Subject: Palletizing arm with vacuum gripper, 80 a year

Hello,

We supply end-of-line modules to builders of packaging machines, who fit them into their own lines. We need a floor-standing, four-axis palletizing arm with its own vacuum gripper, and expect to take 80 a year.

Closed cartons arrive as a row 1,200 mm long and 300 mm wide, 20 kg in all, in an even number of cartons. The arm picks up the row, can part it in the middle by at least 150 mm, and sets it on a pallet. We need four rows a minute, for 20,000 hours.

The gripper's centre must work from 900 to 1,450 mm from the arm's turning axis, with carton tops from 400 to 1,350 mm above the floor. The arm must swing through at least 270°. Rows are laid lengthwise or crosswise in any layer, so the gripper must turn 90° anywhere in that space.

The base may take 850 x 850 mm of floor and bolts to our four M20 anchors on a 660 mm square. The whole unit may weigh 750 kg. Some customers hang on their own tool, so the wrist needs an ISO 9409-1-100-6-M8 flange. We provide 400 V three-phase with 5.4 kW for the drives, and air at 6 bar through a 12 mm hose.

It works in a fenced, dry packing hall with cardboard dust, at 5 to 40 °C. If power fails, the arm must not sink.

We understand that you have the usual machine-building shop, with machining, sheet work, welding, printing and coating, and suppliers for castings, forgings, mouldings, extrusions, gears and electronics.

Regards,
Purchasing, line modules

The designer's answer:

**What hangs on the wrist**

The packs weigh 20 kg. I allow 50 kg for a gripper that spans a 1,200 mm row and about 19 kg for the wrist, so 89 kg moves at the arm's end. The space asked for is 550 mm outward and 950 mm upward. The hard cases are lifting at any reach, and starting the swing at full reach.

**How to carry 70 kg at 1,450 mm from a small base**

| Option | At the brief's limits | Result |
|---|---|---|
| Jointed arm, motors at shoulder and elbow | Shoulder holds 70 x 9.81 x 1.45 = 996 N m | Works, but needs a reducer larger than the waist's |
| Gantry over the same space | Beam of at least 2 x 1.45 = 2.9 m | Breaks the 850 mm floor limit |
| Pantograph moved by two slides | Lift slide holds 70 x 9.81 x 4 = 2.7 kN | Chosen: heavy motors stay in the turret |

In the pantograph, one slide moves the wrist outward five times as far, and the other moves it down four times as far. The two don't mix, so straight moves need one motor each. A ratio of 3 would need 950 / 2 = 475 mm of lift slide and a taller housing. A ratio of 8 would raise the lift force to 70 x 9.81 x 7 = 4.8 kN. At 5, the brief needs 110 and 238 mm; I give 168 and 290 mm.

**Keeping the row level**

A powered tilt axis would hold 89 x 9.81 x 0.135 = 118 N m all day. Two levelling rods do it without a motor. The front rod's shortest lever is 104 mm, so it carries 1.1 kN at rest. I allow 2 kN in motion; its rod ends are rated at 42.5 kN.

**What each axis needs and gets**

| Axis | Need | Drive |
|---|---|---|
| Waist | Inertia about 332 kg m² (estimate) | 4.8 N m x 3 x 59 x 0.72 = 612 N m, rated at 600: 1.8 rad/s², 100°/s in 1 s. Reducer good for 980 N m |
| Reach | Links push out with up to 1.7 kN (estimate) | 1.5 kW motor, 2:1, 32 x 10 ball screw: 5 kN |
| Lift | 3.4 kN mean, 5 kN peak (estimate) | 2 kW motor, same screw: 6.8 kN |
| Wrist | 70 x (1.2² + 0.3²) / 12 = 8.9 kg m² | 1.27 N m x 81 x 0.75 = 77 N m, rated at 75: 200°/s in 0.4 s |

The slides run at 200 mm/s, which is 1.0 m/s outward and 0.8 m/s vertically at the wrist.

**Not sinking when power fails**

A ball screw runs backward under load, so the motor's brake must hold it. On the lift, 12 N m x 2 x 2π / 0.01 m = 15 kN, against 5 kN. A broken belt would bypass that brake, so each slide has two belts, 20 mm wide. The brake pulls 12 / 0.0223 = 540 N; one belt takes 560 N. A sensor watches each belt.

**Pivots, links and forks**

The six main pivots turn on pairs of 35 mm taper roller bearings with seals and grease nipples. The uprights are welded boxes, 116 x 135 mm, of 3 mm sheet. They widen to 180 mm forks at the top. Every start of the waist twists these forks, so they are lined with 8 mm plate and bent to wide radii.

**Turret and base**

A crossed roller ring of 380 mm carries the turret. Beds and columns are separate small weldments, stress-relieved and milled before they are dowelled to the turret plate. The pedestal is 630 mm across on a 770 mm foot. Its 775 mm height sets the cups' lowest point at 345 mm.

The waist's end stop is a 30 mm pin that bends. It yields at 24 kN, so the 505 J of a full-speed overrun takes 505 / 24,000 = 21 mm. It is replaced after a crash. Standing 240 mm from the axis, it brakes the arm with 24 x 0.24 = 5.8 kN m, which the forks and their seams aren't yet shown to bear. If they don't, the pin must yield at less force over a longer way.

**Holding and parting the row**

Twenty-four cups of 60 mm stand in two rows, 90 mm apart along the row. Their lips cover 1,050 x 264 mm, inside the cartons' outline. At 95 N each they hold 2.3 kN against 196 N of weight if all of them seal. Some will lie on a gap between two cartons, so each has a flow valve. Each half of the cups rides on a sled on two 25 mm rods, with its own ejector and a 100 mm air cylinder. Spring plungers with 25 mm of travel take up uneven cartons.

**Making 80 a year**

This volume favours laser-cut plate and welding over casting patterns. Seats are machined after welding.

| Pieces | Material | Process and what it asks |
|---|---|---|
| Pedestal, turret, carriages, wrist bracket | S235 | Laser or saw, weld, mill; 2 mm of stock on rail and screw seats |
| Uprights, forearm | S235 | Laser, fold or roll, weld; hubs bored in one set-up |
| Pedestal covers | DC01 | Laser and fold |
| Pivot shafts, rod pins | 42CrMo4 | Turn; the shafts are ground |
| Turret hub, tool flange, screw blocks | C45 | Turn or mill; the lift's head block is S235 |
| Levelling rods, foot pin | S355 | Saw the rods from tube and tap them; the pin is turned and welded in |
| Gripper beams | 6063-T6 | Extrude with slots and screw ports |
| Gripper plates | 6061-T6 | Laser, drill, anodise |
| Housing shells | ABS, 5 mm | Vacuum-form; 1° draft and round edges |

Motors, reducers, screws, rails, bearings, cylinders, ejectors and cups are bought.

**Cables and hoses**

Seven cables and the air hose rise through the waist reducer's 40 mm bore. They twist over 624 mm, so 165° makes 264° per metre; the cables are rated for 360°. The wrist's lines follow the levelling rods.

**Assembly and service**

The pedestal gets its ring, reducer and hub; the ring is tightened last, where the hub has centred it. Then come the turret frame, slides, links, wrist, rods and gripper, and the covers at the end. The gripper comes off with eight M6 screws and finds its place again on two dowels. To change a slide's belts, the arm is first run on to its buffers.

**Check against the brief**

| Target | Verdict |
|---|---|
| 20 kg row | Met by the ratings of drives and cups; grip on cardboard and fork seams to be tested |
| Part by 150 mm | Met: 200 mm |
| Four rows a minute | To be tested. Of the 15 s, two 90° swings take 2 x (90 / 100 + 1) = 3.8 s and four full lifts at least 4 x 950 / 800 = 4.8 s |
| 20,000 hours | To be tested. The lift bearing is good for at least (26 / 3.4)³ = 447 million turns, or 93 in each of 4.8 million cycles; four full strokes take 4 x 238 / 10 = 95, most layers less |
| 900 to 1,450 mm out | Met: 813 to 1,653 mm |
| Carton tops at 400 to 1,350 mm | Met: 345 to 1,505 mm |
| 270° swing | Met: 330° |
| Turn 90° anywhere | **Missed**: see below |
| 850 mm base, M20 on 660 mm | Met: 770 mm, holes on 660 mm |
| 750 kg | Estimated at 580 to 670 kg; to be weighed |
| ISO flange | Met: six M8 on 100 mm and a 63 mm recess; its 8 mm pin is pressed in |
| 400 V, 5.4 kW, 6 bar, 12 mm hose | Voltage, air and hose met; the motors are rated at 1.5 + 1.5 + 2.0 + 0.4 = 5.4 kW, so with losses all four at full load would draw more. The controller must cap their sum, which isn't set yet, and the draw is to be measured |
| Dust, 5 to 40 °C | To be tested |
| No sinking without power | Met by the brakes' rating; to be tested |

The weak spots are my own trade-offs:

- The gripper hangs close under the wrist, which keeps the tilting load on the gearhead low. With the cups above 825 mm it would meet the forearm, so the wrist is held to ±45°. Within 1,078 mm of the axis it is held to ±30°, to clear the housing. Crosswise rows are therefore restricted in the upper layers and close to the base. A neck under the tool flange must lower the gripper clear of the forearm: 1,505 - 1,350 = 155 mm is free for it and for lifting clear of the top layer. Its length, and the extra load on gearhead and forks, have to be worked out. At 900 mm a crosswise row would end 900 - 600 = 300 mm from the axis, inside the pedestal's 315 mm, so I ask the buyer how close such rows must come.
- The fork seams limit how hard the waist may start and stop: I estimate a stress swing of 73 MPa against 74 MPa for a hand-made weld, with 890 N m at the waist. The motor could give 1,200 N m for a moment, so I hold the waist to 600 N m: the drive limits the motor to 600 / (3 x 59 x 0.72) = 4.7 N m, and the ramps are set to 600 / 332 = 1.8 rad/s² at most, in stops too. That makes 73 x 600 / 890 = 49 MPa and costs no time, as the swings above are reckoned with 600 N m. The motor's brake knows no such limit: if power fails in a swing, it grips with 12 x 3 x 59 = 2,124 N m at the waist, so seams and reducer must be checked for that rare stop.
- Any play in the reach slide shows five times larger at the wrist.
- The lift pivot can be greased only at mid stroke, and opened only with its carriage off.
- The long thin sheets have their edges broken by hand, which takes time.

Open points, not yet in the model that follows:

- Seams and reducer under the waist's brake and at its end stop: to be worked out before release.
- Neck for the gripper: holds up release.
- Cap on the drives' summed power: to be set in the controller before release.
- Crosswise rows near the base: release waits for the buyer's answer.

design.py (build123d, millimetres) builds the pieces and their assembly, and ends with product, the parts list, where each made piece names the folder of its shop programs. Its other words: bodies: what moves as one, the first standing still; joins: how the copies of a body hold; joints: a tree, each at 0 in the pose drawn; stops: copies that meet at the end of a range; loops: pins that close a linkage; couples: gears, screws, belts and cables; cables: drawn only; order: each copy with the way it comes from, and how far; show: about six seconds of the product at work; stands: false if it is held, hung or bolted down; mounted: what a wall, door or bench holds; yearly: how many are made in a year; spec: the ratings, loads, sizes and flows of such a product; drives: what moves each axis; tools: tool points with their payload. Part 1 of 6:

FILE: design.py
"""Four-axis pantograph palletizer on a pedestal, with a spreading vacuum gripper of 24 cups.
The waist axis is z; the arm points along -x; the levelling rods lie on the near side, -y."""

import functools
import math
from typing import NamedTuple

from build123d import *


UP, DOWN = (0, 0, 1), (0, 0, -1)
BASE = (Align.CENTER, Align.CENTER, Align.MIN)
HANG = (Align.CENTER, Align.CENTER, Align.MAX)
FLIP = Rot(180, 0, 0)
SIDES = (Location(), FLIP)


def polar(r, angle, about=(0, 0)):
    return about[0] + r * math.cos(math.radians(angle)), about[1] + r * math.sin(math.radians(angle))


def ring(d, count, start=0):
    return [polar(d / 2, start + 360 * k / count) for k in range(count)]


def corners(x, y, about=(0, 0)):
    return [(about[0] + i * x, about[1] + j * y) for i in (-1, 1) for j in (-1, 1)]


def plus(a, b):
    return tuple(u + v for u, v in zip(a, b))


# ---------------------------------------------------------------- standard sizes
PITCH = {3: 0.5, 4: 0.7, 5: 0.8, 6: 1, 8: 1.25, 10: 1.5, 12: 1.75, 16: 2, 20: 2.5}
CLEAR = {3: 3.4, 4: 4.5, 5: 5.5, 6: 6.6, 8: 9, 10: 11, 12: 13.5, 20: 22}
HEAD = {3: 5.5, 4: 7, 5: 8.5, 6: 10, 8: 13, 10: 16, 12: 18, 20: 30}  # ISO 4762
KEY = {3: 2.5, 4: 3, 5: 4, 6: 5, 8: 6, 10: 8, 12: 10, 20: 17}
LOW_HEAD_M8, LOW_HEAD_M12 = (5, 5), (7, 8)  # DIN 7984: height, key
COUNTERBORE = {6: 11, 8: 14, 10: 18, 12: 20}
SINK = 2.24  # ISO 10642 head, in thread diameters
G18, G18_PITCH = 9.73, 0.907  # G1/8 pipe thread
G38, G38_PITCH = 16.66, 1.337  # G3/8 pipe thread
SLIP = 0.02  # taken off a shaft that slides into its bore
PRESS = 0.03  # N7: taken off the hole of a dowel, or the seat of an outer ring that turns under load
DOWEL, SHIM, WASHER_M6, SERRATED_M6, HEAVY_M6 = 10, 0.5, 1.6, 0.7, 3
WELD_GAP = 0.2  # round a boss in a laser-cut hole
LEAD_IN, REAMING_STOCK = 0.5, 0.3
EDGE_BREAK, SHEET_BREAK = 0.4, 0.3  # on cut edges that a hand meets: milled on plate, brushed on thin sheet
SPOT = 1  # depth of a seat that is faced after welding
WELD_STOCK = 2  # milled off a stress-relieved weldment where a rail, a bearing block or a pivot's stack is seated

# ---------------------------------------------------------------- pantograph, as (x, z) in the arm's plane
RATIO = 5
FOREARM = 960
TAIL = FOREARM // (RATIO - 1)
REAR_UPRIGHT = 1100
KNEE = REAR_UPRIGHT // RATIO
FRONT_UPRIGHT = REAR_UPRIGHT - KNEE
LEAN, RISE = 7.5, 7.5
LIFT_PIVOT = (215, 1000)
KNEE_PIVOT = polar(KNEE, 90 + LEAN, LIFT_PIVOT)
TAIL_PIVOT = polar(REAR_UPRIGHT, 90 + LEAN, LIFT_PIVOT)
REACH_PIVOT = polar(TAIL, 180 - RISE, KNEE_PIVOT)
ELBOW_PIVOT = polar(TAIL, 180 - RISE, TAIL_PIVOT)
WRIST_PIVOT = polar(FOREARM, 180 - RISE, ELBOW_PIVOT)
REAR_CRANK, FRONT_CRANK = (200, 100), (-160, 150)  # the levelling rods' pins, from their pivots
WAIST_RANGE, WRIST_RANGE = 165, 180
REACH_WORK, LIFT_WORK = (-88, 80), (0, 290)  # the controller's limits
# The gripper hangs close under the wrist with its ejectors on top, so the controller has two zones in which it limits the wrist.
FOREARM_ZONE, FOREARM_SWING = 170, 45  # at less lift than this, so many degrees each way: the gripper doesn't pass under the forearm
HOUSING_ZONE, HOUSING_SWING = -35, 30  # at less reach than this, so many degrees each way: the beams don't pass the housing
TRIP, OVERTRAVEL = 1, 6  # past these, a switch makes the drive stop at its peak force, and then the buffer is met
REACH_RANGE, LIFT_RANGE = ((low - OVERTRAVEL, high + OVERTRAVEL) for low, high in (REACH_WORK, LIFT_WORK))

# ---------------------------------------------------------------- pedestal
FOOT, FOOT_T, FOOT_CORNER, ANCHOR_SQUARE = 770, 25, 20, 660
PEDESTAL, PEDESTAL_CUT, PEDESTAL_TOP = 630, 100, 775
TOP_T, TOP_FRAME_T = 25, 15
TOP_FRAME_W, TOP_FRAME_CORNER = 20, 60
TOP_UNDER = PEDESTAL_TOP - TOP_T
POST_W, POST_D, POST_WALL = 90, 50, 5
POST_L = TOP_UNDER - TOP_FRAME_T - FOOT_T
COVER_T, COVER_R, COVER_GAP = 1.5, 3, 1
CORNER_REACH = (PEDESTAL - PEDESTAL_CUT) / math.sqrt(2)  # from the axis to a cut corner
COVER_SCREW, COVER_SCREW_Z, SEAM_SCREW = 5, (45, 372, 715), 25
LUG_W, LUG_H, LUG_T = 40, 40, 6
PANEL_W, PANEL_H, PANEL_T, PANEL_LAP = 260, 190, 8, 12
SOCKET_X, SOCKET_Z, UNION_X = (-70, 10), 100, 85
SOCKET_CUT, SOCKET_HOLES, SOCKET_FLANGE = (35, 86), (32, 103), (43, 113)  # heavy-duty connector, size 16B
UNION_D = 22
PANEL_EARTHS, DECK_EARTH = [(-20, 25), (50, 45)], (100, 25)
PANEL_Y = PEDESTAL / 2 - COVER_T - PANEL_T
RISER_Z, RISER_T, RISER_ARM_W, RISER_JAW_W, RISER_JAW, RISER_SLIT, RISER_SCREW = 190, 15, 40, 90, 34, 1, 35  # the clamp under the centre tube

# ---------------------------------------------------------------- waist
SLEW_ID, SLEW_OD, SLEW_W, SLEW_RACE, SLEW_SEAT = 210, 380, 40, 297, 4
SLEW_SEAT_D = SLEW_OD + 1.5  # the ring floats until the hub has centred it on the reducer
SLEW_INNER, SLEW_OUTER = ring(240, 16), ring(350, 16)
SLEW_RELIEF_D, SLEW_RELIEF = 312, 2
SLEW_Z = PEDESTAL_TOP - SLEW_SEAT
REDUCER_FLANGE, REDUCER_FLANGE_T, REDUCER_PILOT, REDUCER_BODY = 222, 20, 182, 176
REDUCER_BELOW, REDUCER_OUT_D, REDUCER_RATIO, REDUCER_SEAT = 59, 150, 59, 1
REDUCER_Z = TOP_UNDER + REDUCER_SEAT
REDUCER_CASE, REDUCER_OUT = ring(204, 8, 22.5), ring(124, 8, 22.5)
INPUT_D, CENTRE_TUBE, CENTRE_BORE = 60, 45, 40
HUB_D, HUB_T, HUB_LAND, HUB_SPIGOT, HUB_BORE = 330, 22, 270, 10 - SHIM, 50
HUB_Z = SLEW_Z + SLEW_W
TURRET_SCREWS = [(-150, 0), (150, 0), *corners(138, 58)]
TURRET_DOWELS = [(0, -150), (0, 150)]
RISERS = {"air": ((0, 0), 12), "earth": (polar(17, 60), 4), **{name: (p, d) for (name, d), p in zip(
    {"lift": 10, "reach encoder": 7, "reach": 10, "trunk": 11, "wrist": 10, "lift encoder": 7}.items(), ring(26, 6, 30))}}  # in the centre tube: place, diameter

# The waist's end stop is a pin that bends, and is changed after a crash. It yields at 345 N/mm2 x 30^3 / 6 = 1.55 kN m, which is 24 kN at its bush:
# the 505 J of the loaded arm at full reach and full speed are spent in 21 mm, or 5 degrees. The dog meets it 6 degrees past the range.
WAIST_STOP_R, STOP_PIN_D, STOP_PIN_L, STOP_PIN_ROOM = 240, 30, 138, 50
STOP_SOCKET_D, STOP_SOCKET_DEPTH, STOP_SOCKET_FLOOR, STOP_BUSH_D, STOP_BUSH_L = 70, 60, 10, 50, 25
DOG_W, DOG_H, DOG_T, WAIST_SWITCH_R = 56, 32, 25, 258
WAIST_SWITCHES = [polar(WAIST_SWITCH_R, way * (180 - WAIST_RANGE - 1 - math.degrees(math.asin(DOG_T / 2 / WAIST_SWITCH_R)))) for way in (-1, 1)]  # trip 1 degree past the range

# ---------------------------------------------------------------- servos and belts
SERVO = dict(flange=130, pilot=110, circle=145, shaft=22, out=58, length=185, screw=8, plate=12)
WRIST_SERVO = dict(flange=60, pilot=50, circle=70, shaft=14, out=30, length=120, screw=5, plate=7)
SERVO_HOLES, WRIST_SERVO_HOLES = ring(SERVO["circle"], 4, 45), ring(WRIST_SERVO["circle"], 4, 45)
MOTOR_PLATE, MOTOR_PLATE_T, MOTOR_PLATE_CORNER, TENSION = 150, 10, 10, 12
NUT_BAR_L, NUT_BAR_W, NUT_BAR_T, JACK_LUG_W, JACK_OFFSET, JACK_L = 124, 20, 8, 30, 50, 50
BELT_PITCH, BELT_W, BELT_LAND, BELT_BACK = 5, 25, 0.57, 1.17  # 5MGT, good for a pull of 28 N on each mm of width; the brake pulls 630 N on 24 teeth
TWIN_W, TWIN_STEP = 20, 23  # reach and lift have two belts, each good for 560 N: either takes the brake's 540 N on 28 teeth if the other breaks
PULLEY_HUB, PULLEY_L, PULLEY_RIM, PULLEY_Z = 10, 40, 1.5, 12
TWIN_PULLEY_L, TWIN_DIVIDER, TWIN_SEAT, PULLEY_WASHER_D, PULLEY_WASHER_T = 57, 2, SERVO["out"] - PULLEY_Z, 30, 2
BELT_Z = PULLEY_Z + (PULLEY_L + PULLEY_HUB) / 2
TWIN_Z = [PULLEY_Z + (TWIN_PULLEY_L + PULLEY_HUB + way * TWIN_STEP) / 2 for way in (-1, 1)]
MOTOR_TEETH, WAIST_TEETH, TWIN_TEETH, SCREW_TEETH = 24, 72, 28, 56
WAIST_BELT, REACH_BELT, LIFT_BELT = (630, WAIST_TEETH, MOTOR_TEETH), (525, SCREW_TEETH, TWIN_TEETH), (665, SCREW_TEETH, TWIN_TEETH)  # length, and its pulleys


def pitch_radius(teeth):
    return teeth * BELT_PITCH / (2 * math.pi)


def centres(length, teeth, motor_teeth):
    """How far the motor stands from the driven pulley on a belt of that length."""
    big, small = pitch_radius(teeth), pitch_radius(motor_teeth)
    b = length - math.pi * (big + small)
    return (b + math.sqrt(b * b - 8 * (big - small) ** 2)) / 4


# ---------------------------------------------------------------- turret frame and slides
# Each bed and column is a small weldment with all its lugs on the outer side. It is milled loose, in one clamping, and then dowelled and screwed to the turret plate.
BED_Y, BED_T, BED_REAR, BED_HEEL = 110, 30, 168, (120, 930)
BED_SCREW_X, BED_SILL_SCREW_X, BED_DOWEL_X, BED_SCREW_SINK = (-300, -215, -135, -55, 106), 22, (-272, 86), 9
MOTOR_Y = BED_Y + (BED_T + MOTOR_PLATE) / 2
DECK_Z, DECK_T, DECK_SEAT_D = HUB_Z + HUB_T - SPOT, 20, HUB_D + 2
DECK_TOP = DECK_Z + DECK_T
FRAME_Z, FRAME_DOWEL_L, SEAT_ROOM, SEAT_R = DECK_TOP - SPOT, 28, 1, 8  # beds and columns stand in milled seats
DECK_FRONT, DECK_REAR, DECK_NEAR, DECK_FAR = -320, 305, -240, MOTOR_Y + MOTOR_PLATE / 2
DECK_WINDOWS = [(-265, -55, 60), (-265, 55, 60), (-210, 200, 120), (240, -20, 100), (-60, -188, 76), (40, -188, 76), (22, 212, 76)]
RAIL_W, RAIL_H, RAIL_PITCH, RAIL_SINK = 28, 26, 80, 12  # profile rail 30
BLOCK_W, BLOCK_L, BLOCK_H, BLOCK_GAP = 60, 97, 45, 6
BLOCK_HOLES, BLOCK_THREAD, BLOCK_SEAT = corners(20, 20), 10, 3  # a screw of 25 goes 8 into the block
COLUMN, COLUMN_W, COLUMN_X, COLUMN_Y, COLUMN_TOP = 60, 50, 245, 200, 1595
COLUMN_L, COLUMN_FRONT = COLUMN_TOP - FRAME_Z, COLUMN_X - COLUMN / 2 + WELD_STOCK
COLUMN_SCREWS, TOE_X, TOE_SCREW_X = corners(17, 10), 95, (110, 135, 160)
BELT_WAY_Z, BELT_WAY_DEPTH = (870, 930), 8  # in a column's inner face, for the lift's belts
LIFT_RAIL_Z, LIFT_RAIL_L = 900, 695
LIFT_RAIL_HOLES = [25 + RAIL_PITCH * k for k in range(9)]
LIFT_BLOCKS = (-10, 100)  # above the lift pivot
BACK_X, BACK_T, BACK_HALF, BACK_Z, BACK_NOTCH = COLUMN_X + COLUMN / 2 + BLOCK_H - BLOCK_SEAT, 20, 234, (-60, 150), (165, 80)
LIFT_CHEEK_R, LIFT_CHEEK_TOP, LIFT_CHEEK_T = 45, 75, 15
TABLE_DROP, TABLE_T, TABLE_L, TABLE_W, TABLE_NOTCH = 85, 20, 210, 290, (22, 140)
TABLE_Z = REACH_PIVOT[1] - TABLE_DROP - TABLE_T
BED_TOP = TABLE_Z + BLOCK_SEAT - BLOCK_H
BED_WINDOWS = [(-255, -75, 882, 1010), (-35, 80, 872, 930), (-55, 35, 955, 1015)]
FRONT_EYE_X = -298
HORN_Z, HORN_SCREW_Z = (878, 950), (895, 933)
REACH_RAIL_L = 440
REACH_RAIL_X = BED_REAR - REACH_RAIL_L
REACH_RAIL_HOLES = [20 + RAIL_PITCH * k for k in range(6)]
REACH_BLOCKS = corners(70, BED_Y)
REACH_FORK, REACH_CHEEK_T, REACH_CHEEK_R, REACH_CHEEK_FOOT, CRANK_R = 120, 20, 45, 38, 28
SIDE_FRAME_T, SIDE_FRAME_SCREWS, GUN_NOTCH_Z, GUN_NOTCH_R = 12, (5, 45), 1150, 22
SCREW_D, LEAD, JOURNAL, DRIVE_END, FLOAT_END = 32, 10, 25, 20, 20  # ball screw 32 x 10
JOURNAL_L, FLOAT_L = 60, 18
NUT_D, NUT_BODY, NUT_FLANGE, NUT_FLANGE_T, NUT_FLATS = 50, 78, 80, 12, 62
NUT_HOLES = [polar(32.5, a) for a in (0, 45, 135, 180, 225, 315)]
NUT_PLATE_T, NUT_ROOM, NUT_SEAT_D = 20, NUT_D + 1, NUT_FLANGE + 2  # the nut finds its place on the screw, and is tightened last
# The reach nut hangs 109 under its table: a thick plate and two gussets keep its seat within 0.5 mrad at 5 kN.
REACH_NUT_PLATE_T, GUSSET_T, GUSSET_TOE = 30, 15, 12
LONG_GUSSET, SHORT_GUSSET = (150, -33), (75, 25)  # height, and its far face from the screw
CENTRE_HEIGHT = 50  # of a screw, over the seat that its blocks are bolted to
FIXED_W, FIXED_OUT, FIXED_FOOT, FIXED_LIP, FIXED_LIP_D, CAP_T = 80, 37, 12, 7, 54, 8
FIXED_OD, FIXED_RACE, FIXED_B = 62, 43, 17  # 7305 B, 26 kN: over 25,000 hours under the lift's mean 3.4 kN and its belts' pull
FIXED_NIP = 0.6  # the cap bears on the outer rings, even of a pair that is 0.5 under its width
FIXED_SEAT_L = 2 * FIXED_B - FIXED_NIP
FLOAT_OD, FLOAT_B = 42, 12  # 6004
FLOAT_W, FLOAT_OUT, FLOAT_T, FLOAT_BACK = 60, 28, 25, 3
CAP_HOLES = corners(30, 28)
FIXED_DOWEL = (0, -15)
FIXED_BOLTS, FLOAT_BOLTS = corners(18, 9.5, FIXED_DOWEL), [(-18, FLOAT_T / 2 - FLOAT_BACK), (18, FLOAT_T / 2 - FLOAT_BACK)]
SLEEVE_L, LOCK_NUT_L = 10, 12
REACH_SCREW, REACH_THREAD, REACH_NUT = (-262, BED_Y - BED_T / 2 + WELD_STOCK - CENTRE_HEIGHT, 1035), 310, -31
LIFT_SCREW, LIFT_THREAD, LIFT_NUT = (COLUMN_X, COLUMN_Y - COLUMN_W / 2 + WELD_STOCK - CENTRE_HEIGHT, 995), 505, 62
HEAD_BLOCK_T, HEAD_BLOCK_BORE = COLUMN_TOP - LIFT_SCREW[2] - LIFT_THREAD + FLOAT_BACK, 25
MOTOR_FACE = JOURNAL_L - PULLEY_Z  # behind a screw's shoulder
LONG_LEG = REACH_SCREW[2] - MOTOR_PLATE / 2 - DECK_TOP
SHORT_LEG = 75
REACH_JACK = (REACH_SCREW[0] - MOTOR_FACE + SERVO["plate"] / 2, REACH_SCREW[2] - JACK_OFFSET)
STOP_W, STOP_H, STOP_T, STOP_OUT = 56, 52, 25, 30
BUFFER_D, BUFFER_H, BUFFER_STUD = 40, 20, 12
STRIKER_ROOT, STRIKER_TIP, STRIKER_T, LIFT_STRIKER = 100, 40, 30, 75
STRIKER_TAPER, STRIKER_ARM, STRIKER_L = 55, 85, 109  # from the middle of its carriage's plate: taper's end, buffer, tip
STOP_BACK = STRIKER_TIP / 2 + BUFFER_H + STOP_T
SWITCH_LUG_W, SWITCH_LUG_H, SWITCH_LUG_T, SWITCH_SLOT = 40, 50, 6, 6
SWITCH_D, SWITCH_L, SWITCH_OUT, SWITCH_GAP = 12, 50, 15, 2
SWITCH_BACK = STRIKER_TIP / 2 - (OVERTRAVEL - TRIP)  # the striker passes a switch on its way to the buffer
MONITOR_D, MONITOR_L, MONITOR_OUT, MONITOR_X = 8, 45, 2, 100
MONITORS = [(MONITOR_X, LIFT_SCREW[2] - MOTOR_FACE - z) for z in TWIN_Z]  # one looks at each lift belt, from half its range
MONITOR_LUG_L, MONITOR_LUG_W, MONITOR_LUG_T, MONITOR_LUG_Z = 58, 24, 6, 1088  # holds one over each reach belt
CLIP_AT, CLIP_D, CLIP_W, CLIP_T, CLIP_WALL, CLIP_SCREW = (-315, 960), 8, 12, 1.8, 2.3, 12.5  # P-clip 8, for their leads
CLAMP_AT, CLAMP_L, CLAMP_H, CLAMP_T, CLAMP_OUT, CLAMP_PITCH = (-278, 1055), 80, 30, 40, 25, 15
CLAMP_SCREWS = [(-32, 0), (32, 0)]
BOARD_L, BOARD_W, BOARD_T, BOARD_AT, STANDOFF, PLUG_H = 170, 70, 2, (-100, -185), 15, 10
BOARD_HOLES = corners(79, 29)
SWITCH_INPUTS = 8
TERMINALS = {"trunk": (42, 16), "arm": (-38, 16), **{f"switch {k + 1}": (63 - 18 * k, -22) for k in range(SWITCH_INPUTS)}}
BOX_L, BOX_W, BOX_H, BOX_WALL, BOX_BOSS, BOX_POST, BOX_FLANGE, LID_T = 200, 100, 54, 4, 8, 12, 12, 6
BOX_FEET, LID_SCREWS = corners((BOX_L + BOX_FLANGE) / 2, 42), corners((BOX_L - BOX_POST) / 2, (BOX_W - BOX_POST) / 2)
GLAND_Z, GLAND_STEP = BOX_BOSS + STANDOFF + BOARD_T + PLUG_H, 23
LEAD_GLAND, CABLE_GLAND = (12, 15, 21), (20, 25, 27)  # thread, across flats, height

# ---------------------------------------------------------------- main pivots
SHAFT_D, SHAFT_HEAD, SHAFT_HEAD_T, WASHER_T = 35, 48, 6, 8
FORK_IN, FORK_OUT, BOSS_D = 65, 90, 70
CHEEK_T = FORK_OUT - FORK_IN
# A link goes into its fork with play. The shaft's shoulder slides through the near side, and the end screw draws it against bearings and far side.
FORK_PLAY, SHOULDER_D, HEAD_GAP, END_GAP = 1, 40, 1.5, 2.5
CHEEK_PLAY = 3  # on both sides of a carriage's near cheek, which stays as welded
STACK_SEAT_D = 46  # faced on the far side of each fork, square to its bore
LIFT_FORK = FORK_IN + LIFT_CHEEK_T
PIVOT_HUB_D, PIVOT_HUB_HALF, PIVOT_HUB_BORE = 80, 63, 55
TAPER_OD, TAPER_T, TAPER_CUP, TAPER_Z = 62, 18, 14, 35  # 32007
TAPER_SEAT = TAPER_OD - PRESS
SEAL_ID, SEAL_W, SPACER_OD, SPACER_ID, SPACER_LAND = 45, 8, 42, 37, 30
SPACER_COLLAR_D, SPACER_COLLAR_L = PIVOT_HUB_BORE - 2, 20
SPACER_STOCK, PIVOT_SHIM_BLANK = 0.4, 3  # for fitting: on each end of a spacer tube, and a shim before it is ground
GREASE_Z, GREASE_CROSS, NIPPLE_L = 24, 4, 6
NIPPLE, ELBOW_NIPPLE = (10, 1), (16, 1.5)  # thread and pitch; the grease way is drilled at the core size
LINK_R, LINK_WAIST, LINK_B, LINK_LIP = 42, 25, 14, 54  # 6007 at its front end
LINK_T = CHEEK_T - SPOT  # its inner face is milled, and its outer one spot-faced at the knee
KNEE_GRIP, KNEE_SEAT_D = FORK_IN + LINK_T - SPOT, SHAFT_HEAD + 2

# ---------------------------------------------------------------- uprights and forearm
WALL = 3
LINER_T, CROTCH_R, JOGGLE_R = 8, 40, 100  # the waist twists the forks to and fro: thick liners and wide bends spare their seams
UPRIGHT_R, UPRIGHT_HALF = 67.5, 58
JOGGLE_AT, JOGGLE_ANGLE = 215, 28
JOGGLE_END = JOGGLE_AT + (FORK_OUT - UPRIGHT_HALF) / math.tan(math.radians(JOGGLE_ANGLE))
LINER_HALF, CROTCH = 68, 200
SEAM_ANGLE = 2  # each rolled end stops so far short of the middle: the seam vents the box
FOREARM_HALF, FOREARM_R, RIDGE = 50, 50, (1020, 82, 40)

# ---------------------------------------------------------------- levelling linkage
ELBOW_PLATE_Y, ELBOW_PLATE_T, ELBOW_R, ELBOW_EAR = 170, 20, 54, 30
ELBOW_SADDLE, ELBOW_REAR_FLANK, ELBOW_FRONT_FLANK = (4, 104), (112, 24), (-92, 64)
ELBOW_WINDOW = [(-78, 90), (-36, 56), (30, 58), (58, 32), (128, 80)]
ELBOW_HUB_D, ELBOW_HUB_Y, ELBOW_SPIGOT, ELBOW_HUB_BORE = 96, 98, 74, 56
ELBOW_FACE = ELBOW_PLATE_Y + ELBOW_PLATE_T
STUB_D, STUB_OD, STUB_B, STUB_SHOULDER, STUB_END = 30, 62, 16, 104, 199  # 6206
STUB_SEAT = STUB_OD - PRESS
RETAINER_D, RETAINER_BORE, RETAINER_T, RETAINER_HOLES = 106, 58, 5, ring(90, 6)
ROD_D, ROD_WALL, ROD_SET_BACK = 30, 6, 50
EYE_D, EYE_W, BALL_D, BALL_W, PIN_D, EYE_STUD = 50, 18, 35, 25, 20, 78  # rod end M20 x 1.5
PIN_SPIGOT, PIN_COLLAR_D, PIN_COLLAR, PIN_WASHER_T = 18, 26, 12.5, 6
REAR_ROD_Y = REACH_FORK + PIN_COLLAR + BALL_W / 2
FRONT_ROD_Y = FORK_OUT + PIN_COLLAR + BALL_W / 2
LONG_COLLAR = ELBOW_PLATE_Y - FRONT_ROD_Y - BALL_W / 2
LOOM = {"signal": (17, 12, 10), "air": (21.5, -2, 12), "servo": (13, -16, 10)}  # beside a rod: across, toward the viewer, diameter

# ---------------------------------------------------------------- wrist
WRIST_AXIS, WRIST_R, WRIST_CHEEK_T, EAR_R, EAR_BOSS = 135, 55, 10, 35, 45
WRIST_NOSE, WRIST_HEEL, WRIST_SHOULDER, WRIST_BASE_T = -230, -30, (-95, 108), 20
GEAR_FLANGE, GEAR_FLANGE_T, GEAR_PILOT, GEAR_OUT_D, GEAR_DROP, GEAR_TOP, GEAR_RATIO = 145, 20, 124, 105, 24, 53, 81
GEAR_CASE, GEAR_OUT, GEAR_CENTRE = ring(134, 8, 22.5), ring(78, 8, 7.5), 32
FLANGE_D, FLANGE_T, FLANGE_RECESS, FLANGE_RECESS_T = 125, 16, 63, 6  # ISO 9409-1-100-6-M8
FLANGE_HOLES, FLANGE_DOWEL = ring(100, 6), polar(50, 30)
FLANGE_BORE, RING_BORE = 22, 50
ADAPTER_L, ADAPTER_W, ADAPTER_T, ADAPTER_SCREW_Y = 200, 260, 12, 115
SLOT_BAR_L, SLOT_BAR_T, SLOT_BAR_LOCK, BAR_DOWEL = 300, 6, 140, 6
GRIP_L, GRIP_W, GRIP_H, GRIP_SCREW, GRIP_Z, GRIP_WAYS = 20, 56, 28, 21, 19, {"air": -7, "signal": 7}
STAY_W, STAY_T, STAY_DROP, STAY_TOP, STAY_L, STAY_GRIP = 34, 5, 20, 25, 70, 42

# ---------------------------------------------------------------- gripper; z = 0 on top of its beams
BEAM_L, BEAM_W, BEAM_H, BEAM_X, BEAM_WALL = 1200, 140, 60, 80, 2
BEAM_PORTS, BEAM_SLOTS = (22, 64, 106), (43, 85, 128)  # from the gripper's middle
SLOT_MOUTH, SLOT_LIP, SLOT_W, SLOT_DEPTH = 8, 2.5, 16, 9  # T-slot 8
END_W, END_H, END_T, END_WINDOW, END_WINDOW_AT = 300, 265, 15, 105, (80, -120)
GUIDE_D, GUIDE_WALL, GUIDE_L, GUIDE_X, GUIDE_Z = 25, 4, BEAM_L - 1, 90, -220
COLLAR_D, COLLAR_L, COLLAR_HOLES = 56, 22, corners(15, 15)
MIDDLE_Y, MIDDLE_W, MIDDLE_BOTTOM, MIDDLE_T = -103, 290, -245, 15
BUSH_W, BUSH_L, BUSH_H, BUSH_DROP, BUSH_Y, BUSH_HOLES = 64, 100, 58, 30, (160, 372), corners(24, 35)
OILER_D, OILER_Y = 8, 9
SLED_W, SLED_Y, SLED_T, SLED_WINDOW = 280, (92, 446), 10, (100, 210, 315)
SLED_Z = GUIDE_Z - BUSH_DROP - SLED_T
HANGER_D, HANGER_L, HANGERS = 18, 240, [(x, y) for x in (-122, 122) for y in (108, 430)]
CUP_PLATE_W, CUP_PLATE_Y, CUP_PLATE_T, CUP_PLATE_WINDOW = 270, (4, 520), 8, (140, 450)
CUP_PLATE_TOP = SLED_Z - HANGER_L
CUP_PITCH, CUP_ROW, FEED_CUP, TEE_HALF = 90, 102, 3, 22
CUPS = [(x, CUP_PITCH * (k + 0.5)) for x in (-CUP_ROW, CUP_ROW) for k in range(6)]
STEM_THREAD, STEM_D, STEM_DROP, STEM_TOP, TEE_Z, CUP_D, CUP_H = 16, 12, 104, 55, 75, 60, 30
STEM_STROKE, PLUNGER_HEAD, PLUNGER_HEAD_L = 25, 13.5, 8
CYLINDER_X, CYLINDER_Z, SPREAD, CYLINDER_NOSE, CYLINDER_PORTS = 35, -150, 100, 22, (-8.5, -155.5)  # ISO 6432, 25 x 100
PUSH_Y, PUSH_T, PUSH_R, PUSH_W, PUSH_FOOT, PUSH_OVER, PUSH_HOLES = 123, 6, 8, 40, 65, 18, (32, 52)
PUSH_ROD_D, PUSH_ROD_Y = 16, -70
ANGLE_LEG, ANGLE_T, ANGLE_HOLE = 40, 4, 22
EJECTOR_Y, EJECTOR_SCREW = (-355, 270), 55
VALVE_AT, VALVE_HOLES = (112, -165), ((-12, 22), (12, 22))
DISTRIBUTOR_Y, DISTRIBUTOR_SCREW = 65, 69

# ---------------------------------------------------------------- housing, as (x, z)
BAND = [(320, 790), (435, 995), (435, 1217), (332, 1688), (-41, 1688), (-403, 1287), (-403, 1007), (-320, 790)]
BOSS_FACE = [(348, 1010), (348, 1210), (279, 1525), (22, 1525), (-212, 1265), (-212, 1010)]
BAND_HALF, HOUSING_HALF, SHELL_R, SHELL_SEAM = 280, 340, 14, 0.5
SHELL_WALL, SHELL_DRAFT = 5, 1
SLOT_HALF, SLOT_REAR_Z, ROD_SLOT_HALF, ROD_SLOT_REAR_Z, SLOT_R = 130, 1349, 185, 1600, 6
SLOT_FRONT_Z, ROD_SLOT_FRONT_Z = 1300, 1440
PEG, PEG_L, SHELL_LUG_Y, SHELL_LUG_T, SHELL_LUG_R, SHELL_LUG_EDGE = (COLUMN_X, 885), 40, 237, 10, 20, (35, 95)


# ================================================================ features that many pieces share
class Bore(NamedTuple):
    """A drilled hole. depth: of the thread if it is tapped, else of the full diameter."""
    at: tuple
    along: tuple
    d: float
    depth: float
    kind: str = "plain"
    blind: bool = False
    pitch: float = 0
    sink: float = 0
    head: tuple = ()


def level(points, z):
    return [(x, y, z) for x, y in points]


def clearance(points, m, depth, along=DOWN):
    return [Bore(p, along, CLEAR[m], depth) for p in points]


def clamping(points, t):
    """Holes by which a weldment is screwed to its fixture for milling"""
    return [Bore((x, y, t), DOWN, 8, t) for x, y in points]


def countersunk(points, m, depth, along=DOWN):
    return [Bore(p, along, CLEAR[m], depth, sink=SINK * m) for p in points]


def counterbored(points, m, depth, along=DOWN):
    return [Bore(p, along, CLEAR[m], depth, head=(COUNTERBORE[m], m + 1)) for p in points]


def tapped(points, m, depth, along=DOWN, blind=False, pitch=0):
    return [Bore(p, along, m, depth, "tapped", blind, pitch or PITCH[m]) for p in points]


def reamed(points, d, depth, along=DOWN, blind=False):
    return [Bore(p, along, d, depth, "reamed", blind, sink=round(d) + 2 * LEAD_IN) for p in points]


def bored(points, d, depth, along=DOWN, blind=False):
    return [Bore(p, along, d, depth, "bored", blind, sink=d + 2 * LEAD_IN) for p in points]


def core_depth(hole):
    """How deep a blind hole is drilled under its thread or its reamed length."""
    return hole.depth + (0.5 if hole.kind == "reamed" else 3 * hole.pitch)


def core_size(hole):
    return round(hole.d - (REAMING_STOCK if hole.kind == "reamed" else hole.pitch) + 0.001, 1)


def drill(holes):
    """Cuts the holes into the part that is being built, one pattern for each size."""
    for size in dict.fromkeys(h[2:] for h in holes):
        same = [h for h in holes if h[2:] == size]
        hole, mouths = same[0], [Plane(h.at, z_dir=h.along).location for h in same]
        with Locations(*mouths):
            Cylinder(hole.d / 2, hole.depth, align=BASE, mode=Mode.SUBTRACT)
            if hole.sink:
                Cone(hole.sink / 2, hole.d / 2, (hole.sink - hole.d) / 2, align=BASE, mode=Mode.SUBTRACT)
            if hole.head:
                Cylinder(hole.head[0] / 2, hole.head[1], align=BASE, mode=Mode.SUBTRACT)
            if hole.blind and hole.kind != "bored":
                r = core_size(hole) / 2
                Cylinder(r, core_depth(hole), align=BASE, mode=Mode.SUBTRACT)
                with Locations((0, 0, core_depth(hole))):
                    Cone(r, 0, r / math.tan(math.radians(59)), align=BASE, mode=Mode.SUBTRACT)


def threads(holes):
    return [dict(male=False, d=h.d, pitch=h.pitch, to=list(Vector(h.at) + Vector(h.along) * h.depth), **{"from": list(h.at)}) for h in holes if h.kind == "tapped"]


def thread(d, pitch, start, end, male=True):
    return [{"male": male, "d": d, "pitch": pitch, "from": list(start), "to": list(end)}]


def half_section(points):
    """The face to revolve about z, from (diameter, z) corners."""
    with BuildSketch(Plane.XZ) as section:
        Polygon(*[(d / 2, z) for d, z in points], align=None)
    return section.sketch


def outside(d, z0, z1, c=LEAD_IN):
    """A turned diameter from z0 to z1 with both edges chamfered."""
    return [(d - 2 * c, z0), (d, z0 + c), (d, z1 - c), (d - 2 * c, z1)]


def inside(d, z1, z0, c=LEAD_IN):
    """A bore from z1 back to z0 with both mouths chamfered."""
    return [(d + 2 * c, z1), (d, z1 - c), (d, z0 + c), (d + 2 * c, z0)]


def turned(points, holes=()):
    with BuildPart() as part:
        revolve(half_section(points), Axis.Z)
        drill(holes)
    return part.part


def sleeve(od, bore, length):
    return outside(od, 0, length) + inside(bore, length, 0)


def tangent_angles(circles):
    """The direction of the outward normal of each straight side round circles (x, y, r), given anticlockwise."""
    return [math.degrees(math.atan2(b[1] - a[1], b[0] - a[0]) - math.acos((a[2] - b[2]) / math.dist(a[:2], b[:2])))
            for a, b in zip(circles, circles[1:] + circles[:1])]


def wrap(circles):
    """The outline drawn tight round circles (x, y, r), given anticlockwise; r = 0 is a sharp corner."""
    normals = tangent_angles(circles)
    with BuildSketch() as outline:
        with BuildLine():
            for k, (x, y, r) in enumerate(circles):
                start, after = normals[k - 1], circles[(k + 1) % len(circles)]
                sweep = (normals[k] - start) % 360
                if r:
                    CenterArc((x, y), r, start, sweep)
                Line(polar(r, normals[k], (x, y)), polar(after[2], normals[k], after[:2]))
        make_face()
    return outline.sketch


def cut_square(size, cut):
    with BuildSketch() as outline:
        Rectangle(size, size)
        chamfer(outline.vertices(), cut)
    return outline.sketch


def bent_strip(path, t, r):
    """The section of a sheet whose right-hand face follows path, turning left or right at each corner round an inner radius r."""
    points = [Vector(*p) for p in path]
    normals = [Vector(-(b - a).Y, (b - a).X).normalized() for a, b in zip(points, points[1:])]
    mitres = [normals[0], *((a + b) / (1 + a.dot(b)) for a, b in zip(normals, normals[1:])), normals[-1]]
    turns = [a.cross(b).Z > 0 for a, b in zip(normals, normals[1:])]
    inner = [p + m * t for p, m in zip(points, mitres)]
    with BuildSketch() as section:
        with BuildLine():
            Polyline(*points, *inner[::-1], close=True)
        make_face()
        for left, a, b in zip(turns, points[1:], inner[1:]):
            fillet(section.vertices().sort_by_distance(a)[0], r + t if left else r)
            fillet(section.vertices().sort_by_distance(b)[0], r if left else r + t)
    return section.sketch


def cut_edges(sheet, t):
    """The edges that run along both sides of a bent sheet's cut faces."""
    across = {e for e in sheet.edges() if math.isclose(e.length, t, abs_tol=0.001)}
    return ShapeList(e for f in sheet.faces() if across.intersection(f.edges()) for e in f.edges() if e not in across)


def hexagon(flats):
    with BuildSketch() as outline:
        RegularPolygon(flats / 2, 6, major_radius=False)
    return outline.sketch


# ================================================================ pedestal
ANCHORS = corners(ANCHOR_SQUARE / 2, ANCHOR_SQUARE / 2)
POST_CENTRES = {a: polar(CORNER_REACH - COVER_T - POST_D / 2, a) for a in (-45, 45, 135, 225)}
FOOT_CLAMPING, TOP_FRAME_CLAMPING = (clamping(POST_CENTRES.values(), t) for t in (FOOT_T, TOP_FRAME_T))  # inside the posts


def pedestal_opening():
    width = PEDESTAL - 2 * TOP_FRAME_W
    return cut_square(width, round(width - (CORNER_REACH - TOP_FRAME_CORNER) * math.sqrt(2)))


def make_foot_plate():
    with BuildPart() as plate:
        extrude(cut_square(FOOT, FOOT_CORNER), FOOT_T)
        chamfer(plate.edges().group_by(Axis.Z)[-1], EDGE_BREAK)
        extrude(pedestal_opening(), FOOT_T, mode=Mode.SUBTRACT)
        with Locations(*ANCHORS):
            Hole(CLEAR[20] / 2 + 1)
        drill(FOOT_CLAMPING)
    return plate.part


POST_HOLES = tapped([(x, -POST_D / 2, z - FOOT_T) for x in (-SEAM_SCREW, SEAM_SCREW) for z in COVER_SCREW_Z], COVER_SCREW, POST_WALL, (0, 1, 0))


def make_pedestal_post():
    with BuildPart() as post:
        with BuildSketch():
            RectangleRounded(POST_W, POST_D, 2 * POST_WALL)
            RectangleRounded(POST_W - 2 * POST_WALL, POST_D - 2 * POST_WALL, POST_WALL, mode=Mode.SUBTRACT)
        extrude(amount=POST_L)
        drill(POST_HOLES)
    return post.part


def make_top_frame():
    with BuildPart() as frame:
        extrude(cut_square(PEDESTAL, PEDESTAL_CUT), TOP_FRAME_T)
        chamfer(frame.edges().group_by(Axis.Z)[0], EDGE_BREAK)
        extrude(pedestal_opening(), TOP_FRAME_T, mode=Mode.SUBTRACT)
        drill(TOP_FRAME_CLAMPING)
    return frame.part


RELIEF_Z, REDUCER_SEAT_D = TOP_T - SLEW_SEAT - SLEW_RELIEF, REDUCER_FLANGE + 4
TOP_HOLES = (tapped(level(SLEW_OUTER, TOP_T - SLEW_SEAT), 12, TOP_T - SLEW_SEAT) + tapped(level(REDUCER_CASE, RELIEF_Z), 10, RELIEF_Z - REDUCER_SEAT)
             + tapped(level(WAIST_SWITCHES, TOP_T), SWITCH_D, TOP_T, pitch=1))
TOP_CLAMPING = clamping(corners(160, 160), TOP_T)


def make_top_plate():
    with BuildPart() as plate:
        extrude(cut_square(PEDESTAL, PEDESTAL_CUT), TOP_T)
        chamfer(plate.edges().group_by(Axis.Z)[-1], EDGE_BREAK)
        with Locations((0, 0, TOP_T)):
            Hole(SLEW_RELIEF_D / 2, SLEW_SEAT + SLEW_RELIEF)
            Hole(REDUCER_PILOT / 2)
        Cylinder(REDUCER_SEAT_D / 2, REDUCER_SEAT, align=BASE, mode=Mode.SUBTRACT)
        with Locations((WAIST_STOP_R, 0)):
            Hole(STOP_PIN_ROOM / 2)
        drill(bored([(0, 0, TOP_T)], SLEW_SEAT_D, SLEW_SEAT, blind=True) + TOP_HOLES + TOP_CLAMPING)
    return plate.part


STOP_SOCKET_SECTION = [*outside(STOP_SOCKET_D, -STOP_SOCKET_FLOOR, STOP_SOCKET_DEPTH), (STOP_PIN_D + 2, STOP_SOCKET_DEPTH), (STOP_PIN_D, STOP_SOCKET_DEPTH - 1),
                       (STOP_PIN_D, 0), (CLEAR[8], 0), (CLEAR[8], -STOP_SOCKET_FLOOR)]
STOP_PIN = [(0, 0), *outside(STOP_PIN_D - 0.1, 0, STOP_PIN_L, 1), (0, STOP_PIN_L)], tapped([(0, 0, 0)], 8, 14, UP, True)


def make_stop_socket():
    return turned(STOP_SOCKET_SECTION)


def make_stop_pin():
    return turned(*STOP_PIN)


def make_waist_dog():
    with BuildPart() as dog:
        Box(DOG_W, DOG_H, DOG_T, align=(Align.CENTER, Align.MIN, Align.MIN))
    return dog.part


LUG_HOLES = tapped([(0, COVER_SCREW_Z[2] - FOOT_T - POST_L, LUG_T)], COVER_SCREW, LUG_T)


def make_cover_lug():
    with BuildPart() as lug:
        Box(LUG_W, LUG_H, LUG_T, align=(Align.CENTER, Align.MAX, Align.MIN))
        fillet(lug.edges().filter_by(Axis.Z).group_by(Axis.Y)[0], 8)
        drill(LUG_HOLES)
    return lug.part


def on_corner(angle, along):
    """A point of a cut corner's outer face."""
    return polar(along, angle + 90, polar(CORNER_REACH, angle))


FLAT_HALF = PEDESTAL / 2 - PEDESTAL_CUT
COVER_PATH = [on_corner(-45, COVER_GAP / 2), (PEDESTAL / 2, -FLAT_HALF), (PEDESTAL / 2, FLAT_HALF),
              (FLAT_HALF, PEDESTAL / 2), (-FLAT_HALF, PEDESTAL / 2), on_corner(135, -COVER_GAP / 2)]
COVER_H = POST_L - 2 * COVER_GAP
COVER_SCREWS = ([(on_corner(a, s), a, z) for a, s in ((-45, SEAM_SCREW), (135, -SEAM_SCREW)) for z in COVER_SCREW_Z]
                + [(polar(PEDESTAL / 2, a), a, COVER_SCREW_Z[2]) for a in (0, 90)])
COVER_WINDOW = (PANEL_W - 2 * PANEL_LAP, PANEL_H - 3 * PANEL_LAP, FOOT_T + PANEL_H / 2 + PANEL_LAP / 2)


def pedestal_cover(window):
    with BuildPart() as cover:
        extrude(Pos(0, 0, FOOT_T + COVER_GAP) * bent_strip(COVER_PATH, COVER_T, COVER_R), COVER_H, dir=UP)
        if window:  # for the connectors
            with BuildSketch(Plane.XZ.offset(-PEDESTAL / 2)):
                with Locations((0, COVER_WINDOW[2])):
                    RectangleRounded(*COVER_WINDOW[:2], 8)
            extrude(amount=COVER_T, mode=Mode.SUBTRACT)
        chamfer(cut_edges(cover.part, COVER_T), SHEET_BREAK)
        drill([Bore((*p, z), (*polar(-1, a), 0), CLEAR[COVER_SCREW] + 1, COVER_T) for p, a, z in COVER_SCREWS])
    return cover.part


def make_front_cover():
    return pedestal_cover(False)


def make_rear_cover():
    return pedestal_cover(True)


PANEL_HOLES = (tapped([(*p, PANEL_T) for x in SOCKET_X for p in corners(SOCKET_HOLES[0] / 2, SOCKET_HOLES[1] / 2, (x, SOCKET_Z))], 4, PANEL_T)
               + tapped(level(PANEL_EARTHS, PANEL_T), 6, PANEL_T))


def make_connector_panel():
    with BuildPart() as panel:
        with BuildSketch():
            Rectangle(PANEL_W, PANEL_H, align=(Align.CENTER, Align.MIN))
            with Locations(*[(x, SOCKET_Z) for x in SOCKET_X]):
                RectangleRounded(*SOCKET_CUT, 2, mode=Mode.SUBTRACT)
            with Locations((UNION_X, SOCKET_Z)):
                Circle(UNION_D / 2 + 0.25, mode=Mode.SUBTRACT)
        extrude(amount=PANEL_T)
        drill(PANEL_HOLES)
    return panel.part


RISER_SCREWS = [(way * RISER_SCREW, -RISER_JAW, RISER_T / 2) for way in (-1, 1)]
RISER_ARM_HOLES = tapped([(x, RISER_SLIT / 2, z) for x, _, z in RISER_SCREWS], 6, 18, (0, 1, 0), True)
RISER_CAP_HOLES = clearance(RISER_SCREWS, 6, RISER_JAW - RISER_SLIT / 2, (0, 1, 0))


def make_riser_arm():
    """Reaches from the connector panel to the waist axis, where it holds the standing end of the bundle that twists."""
    edge = [(RISER_JAW_W / 2, RISER_SLIT / 2), (RISER_JAW_W / 2, RISER_JAW), (RISER_ARM_W / 2, 2 * RISER_JAW), (RISER_ARM_W / 2, PANEL_Y)]
    with BuildPart() as arm:
        with BuildSketch():
            Polygon(*edge, *[(-x, y) for x, y in edge[::-1]], align=None)
            Circle(HUB_BORE / 2, mode=Mode.SUBTRACT)
        extrude(amount=RISER_T)
        drill(RISER_ARM_HOLES)
    return arm.part


def make_riser_cap():
    """Its two screws squeeze the split grommet round the cables and the hose."""
    with BuildPart() as cap:
        with BuildSketch() as outline:
            with Locations((0, -RISER_JAW)):
                Rectangle(RISER_JAW_W, RISER_JAW - RISER_SLIT / 2, align=(Align.CENTER, Align.MIN))
            chamfer(outline.vertices().group_by(Axis.Y)[0], 3)
            Circle(HUB_BORE / 2, mode=Mode.SUBTRACT)
        extrude(amount=RISER_T)
        drill(RISER_CAP_HOLES)
    return cap.part


# ================================================================ waist and turret frame
def make_motor_plate():
    with BuildPart() as plate:
        with BuildSketch():
            add(cut_square(MOTOR_PLATE, MOTOR_PLATE_CORNER))
            SlotCenterToCenter(TENSION, SERVO["pilot"] + 1, mode=Mode.SUBTRACT)
            with Locations(*SERVO_HOLES):
                SlotCenterToCenter(TENSION, CLEAR[8], mode=Mode.SUBTRACT)
        extrude(amount=MOTOR_PLATE_T)
    return plate.part


MOTOR_HOLE = SERVO_HOLES[0][0]
NUT_BAR_HOLES = tapped([(way * MOTOR_HOLE, 0, NUT_BAR_T) for way in (-1, 1)], 8, NUT_BAR_T)
JACK_LUG_HOLES = tapped([(0, -SERVO["plate"] / 2, MOTOR_PLATE_T)], 8, MOTOR_PLATE_T)


def make_nut_bar():
    with BuildPart() as bar:
        with BuildSketch():
            RectangleRounded(NUT_BAR_L, NUT_BAR_W, 3)
        extrude(amount=NUT_BAR_T)
        drill(NUT_BAR_HOLES)
    return bar.part


def make_jack_lug():
    """Its screw pushes the motor out along the slots, to tension the belt."""
    with BuildPart() as lug:
        with Locations((0, MOTOR_PLATE_T)):
            Box(JACK_LUG_W, JACK_LUG_W, MOTOR_PLATE_T, align=(Align.CENTER, Align.MAX, Align.MIN))
        drill(JACK_LUG_HOLES)
    return lug.part


def motor_leg(height):
    with BuildPart() as leg:
        with BuildSketch():
            Rectangle(MOTOR_PLATE - 2 * MOTOR_PLATE_CORNER, height, align=(Align.CENTER, Align.MIN))
            with Locations((0, height / 2)):  # to reach the belt, and to measure its tension
                RectangleRounded(MOTOR_PLATE - 60, height - 40, 12, mode=Mode.SUBTRACT)
        extrude(amount=MOTOR_PLATE_T)
    return leg.part


def make_long_leg():
    return motor_leg(LONG_LEG)


def make_short_leg():
    """Props a slide's motor plate off the far bed."""
    return motor_leg(SHORT_LEG)

HUB_SECTION = [(SLEW_ID - SLIP - 2, -HUB_SPIGOT), (SLEW_ID - SLIP, 1 - HUB_SPIGOT), (SLEW_ID - SLIP, 0), (HUB_LAND, 0), (HUB_LAND + 4, 2),
               *outside(HUB_D, 2, HUB_T, 1), *inside(HUB_BORE, HUB_T, -HUB_SPIGOT, 1)]
HUB_HOLES = (counterbored(level(SLEW_INNER, HUB_T), 12, HUB_T) + counterbored(level(REDUCER_OUT, HUB_T), 10, HUB_T + HUB_SPIGOT)
             + tapped(level(TURRET_SCREWS, HUB_T), 12, HUB_T - 2) + reamed(level(TURRET_DOWELS, HUB_T), DOWEL - PRESS, HUB_T - 2))


def make_turret_hub():
    return turned(HUB_SECTION, HUB_HOLES)


def make_output_shim():
    """Chosen to suit, so that the hub lies on the slewing ring and on the reducer alike."""
    with BuildPart() as shim:
        Cylinder(REDUCER_OUT_D / 2, SHIM, align=BASE)
        Hole(HUB_BORE / 2 + 0.5)
        drill(clearance(level(REDUCER_OUT, SHIM), 10, SHIM))
    return shim.part


SIDE_FRAME_Y = COLUMN_Y + COLUMN_W / 2 - SIDE_FRAME_T / 2
BED_FEET = [(x, way * BED_Y) for way in (-1, 1) for x in (*BED_SCREW_X, BED_SILL_SCREW_X)]
COLUMN_FEET = [(COLUMN_X + u, way * COLUMN_Y + v) for way in (-1, 1) for u, v in COLUMN_SCREWS]
TOE_FEET = [(x, way * SIDE_FRAME_Y) for way in (-1, 1) for x in TOE_SCREW_X]
FRAME_DOWELS = [(x, way * y) for way in (-1, 1) for x, y in (*[(x, BED_Y) for x in BED_DOWEL_X], (COLUMN_X, COLUMN_Y))]
FRAME_SEATS = [(x0 - SEAT_R, x1 + SEAT_R, way * y, width + 2 * SEAT_ROOM) for way in (-1, 1)  # from, to, middle, width
               for x0, x1, y, width in ((DECK_FRONT - SEAT_R, BED_HEEL[0], BED_Y, BED_T), (TOE_X, DECK_REAR + SEAT_R, COLUMN_Y, COLUMN_W))]
DECK_COUNTERBORES = [Bore(p, UP, CLEAR[12], DECK_T, head=(COUNTERBORE[12], BED_SCREW_SINK)) for p in level(BED_FEET, 0)] + counterbored(level(TOE_FEET, 0), 6, DECK_T, UP)
DECK_HOLES = (clearance(level(TURRET_SCREWS, DECK_T), 12, DECK_T) + reamed(level(TURRET_DOWELS, DECK_T), DOWEL, DECK_T)
              + clearance(level(COLUMN_FEET, DECK_T - SPOT), 12, DECK_T - SPOT) + reamed(level(FRAME_DOWELS, DECK_T - SPOT), DOWEL - PRESS, DECK_T - SPOT)
              + tapped(level([plus(p, BOARD_AT) for p in BOX_FEET], DECK_T), 4, 8, blind=True) + tapped([(*DECK_EARTH, DECK_T)], 6, 10, blind=True))
DECK_CLAMPING = clamping(corners(170, 70), DECK_T)


def deck_outline():
    with BuildSketch() as outline:
        Polygon((DECK_FRONT, DECK_NEAR), (DECK_REAR, DECK_NEAR), (DECK_REAR, DECK_FAR), (DECK_FRONT, DECK_FAR), align=None)
        chamfer(outline.vertices().group_by(Axis.Y)[0] + [outline.vertices().group_by(Axis.Y)[-1].sort_by(Axis.X)[-1]], 25)
        Circle(HUB_BORE / 2, mode=Mode.SUBTRACT)
        for x, y, d in DECK_WINDOWS:
            with Locations((x, y)):
                Circle(d / 2, mode=Mode.SUBTRACT)
    return outline.sketch


def make_turret_plate():
    with BuildPart() as plate:
        extrude(deck_outline(), DECK_T)
        Cylinder(DECK_SEAT_D / 2, SPOT, align=BASE, mode=Mode.SUBTRACT)
        with BuildSketch(Plane.XY.offset(DECK_T)):
            for x0, x1, y, width in FRAME_SEATS:
                with Locations(((x0 + x1) / 2, y)):
                    RectangleRounded(x1 - x0, width, SEAT_R)
        extrude(amount=-SPOT, mode=Mode.SUBTRACT)
        drill(DECK_HOLES + DECK_COUNTERBORES + DECK_CLAMPING)
    return plate.part


def block_bolts(thread_length):
    """Where a ball screw's two blocks are bolted: across the screw, and along it from its shoulder."""
    return FIXED_BOLTS + [(u, thread_length + v) for u, v in FLOAT_BOLTS]


COLUMN_SEAT = WELD_STOCK - COLUMN_W / 2
COLUMN_HOLES = (tapped([(COLUMN / 2, 0, LIFT_RAIL_Z - FRAME_Z + z) for z in LIFT_RAIL_HOLES], 8, 14, (-1, 0, 0), True)
                + reamed([(0, COLUMN_W / 2, PEG[1] - FRAME_Z)], DOWEL - PRESS, COLUMN_W, (0, -1, 0)) + tapped([(0, 0, COLUMN_L)], 16, 30, blind=True)
                + tapped(level(COLUMN_SCREWS, 0), 12, 19, UP, True) + reamed([(0, 0, 0)], DOWEL, 16, UP, True))
COLUMN_BLOCK_HOLES = (clearance([(u, COLUMN_SEAT, LIFT_SCREW[2] - FRAME_Z + v) for u, v in block_bolts(LIFT_THREAD)], 8, COLUMN_W - WELD_STOCK, (0, 1, 0))
                      + reamed([(0, COLUMN_SEAT, LIFT_SCREW[2] - FRAME_Z + FIXED_DOWEL[1])], DOWEL - PRESS, COLUMN_W - WELD_STOCK, (0, 1, 0)))
COLUMN_CLAMPING = [Bore((-10, COLUMN_W / 2, z), (0, -1, 0), 8, COLUMN_W) for z in (93, 290, 490)]
COLUMN_GROOVES = [(low - FRAME_Z, high - FRAME_Z, depth) for low, high, depth in (  # across the far column's inner face: belts, fixed block, head block
    (*BELT_WAY_Z, BELT_WAY_DEPTH), (LIFT_SCREW[2] - 2 * FIXED_B - SEAT_ROOM, LIFT_SCREW[2] + FIXED_LIP + SEAT_ROOM, WELD_STOCK),
    (COLUMN_TOP - HEAD_BLOCK_T - SEAT_ROOM, COLUMN_TOP + SEAT_ROOM, WELD_STOCK))]
FAR_SHOULDER, NEAR_SHOULDER = RAIL_W / 2, -RAIL_W / 2 - SEAT_ROOM  # the far rail lies against its shoulder; the near one is lined up by the carriage


def column(shoulder, grooves, holes):
    with BuildPart() as bar:
        with Locations((WELD_STOCK, 0, 0)):
            Box(COLUMN, COLUMN_W, COLUMN_L, align=BASE)
        with Locations((COLUMN / 2, shoulder, 0)):
            Box(WELD_STOCK, COLUMN_W, COLUMN_L, align=(Align.MIN, Align.MAX if shoulder > 0 else Align.MIN, Align.MIN), mode=Mode.SUBTRACT)
        for low, high, depth in grooves:
            with Locations((WELD_STOCK, -COLUMN_W / 2, low)):
                Box(COLUMN, depth, high - low, align=(Align.CENTER, Align.MIN, Align.MIN), mode=Mode.SUBTRACT)
        drill(holes + COLUMN_CLAMPING)
    return bar.part


def make_lift_column():
    """The far column: it carries a rail and the lift screw."""
    return column(FAR_SHOULDER, COLUMN_GROOVES, COLUMN_HOLES + COLUMN_BLOCK_HOLES)


def make_guide_column():
    """The near column: it carries only a rail."""
    return column(NEAR_SHOULDER, [], COLUMN_HOLES)
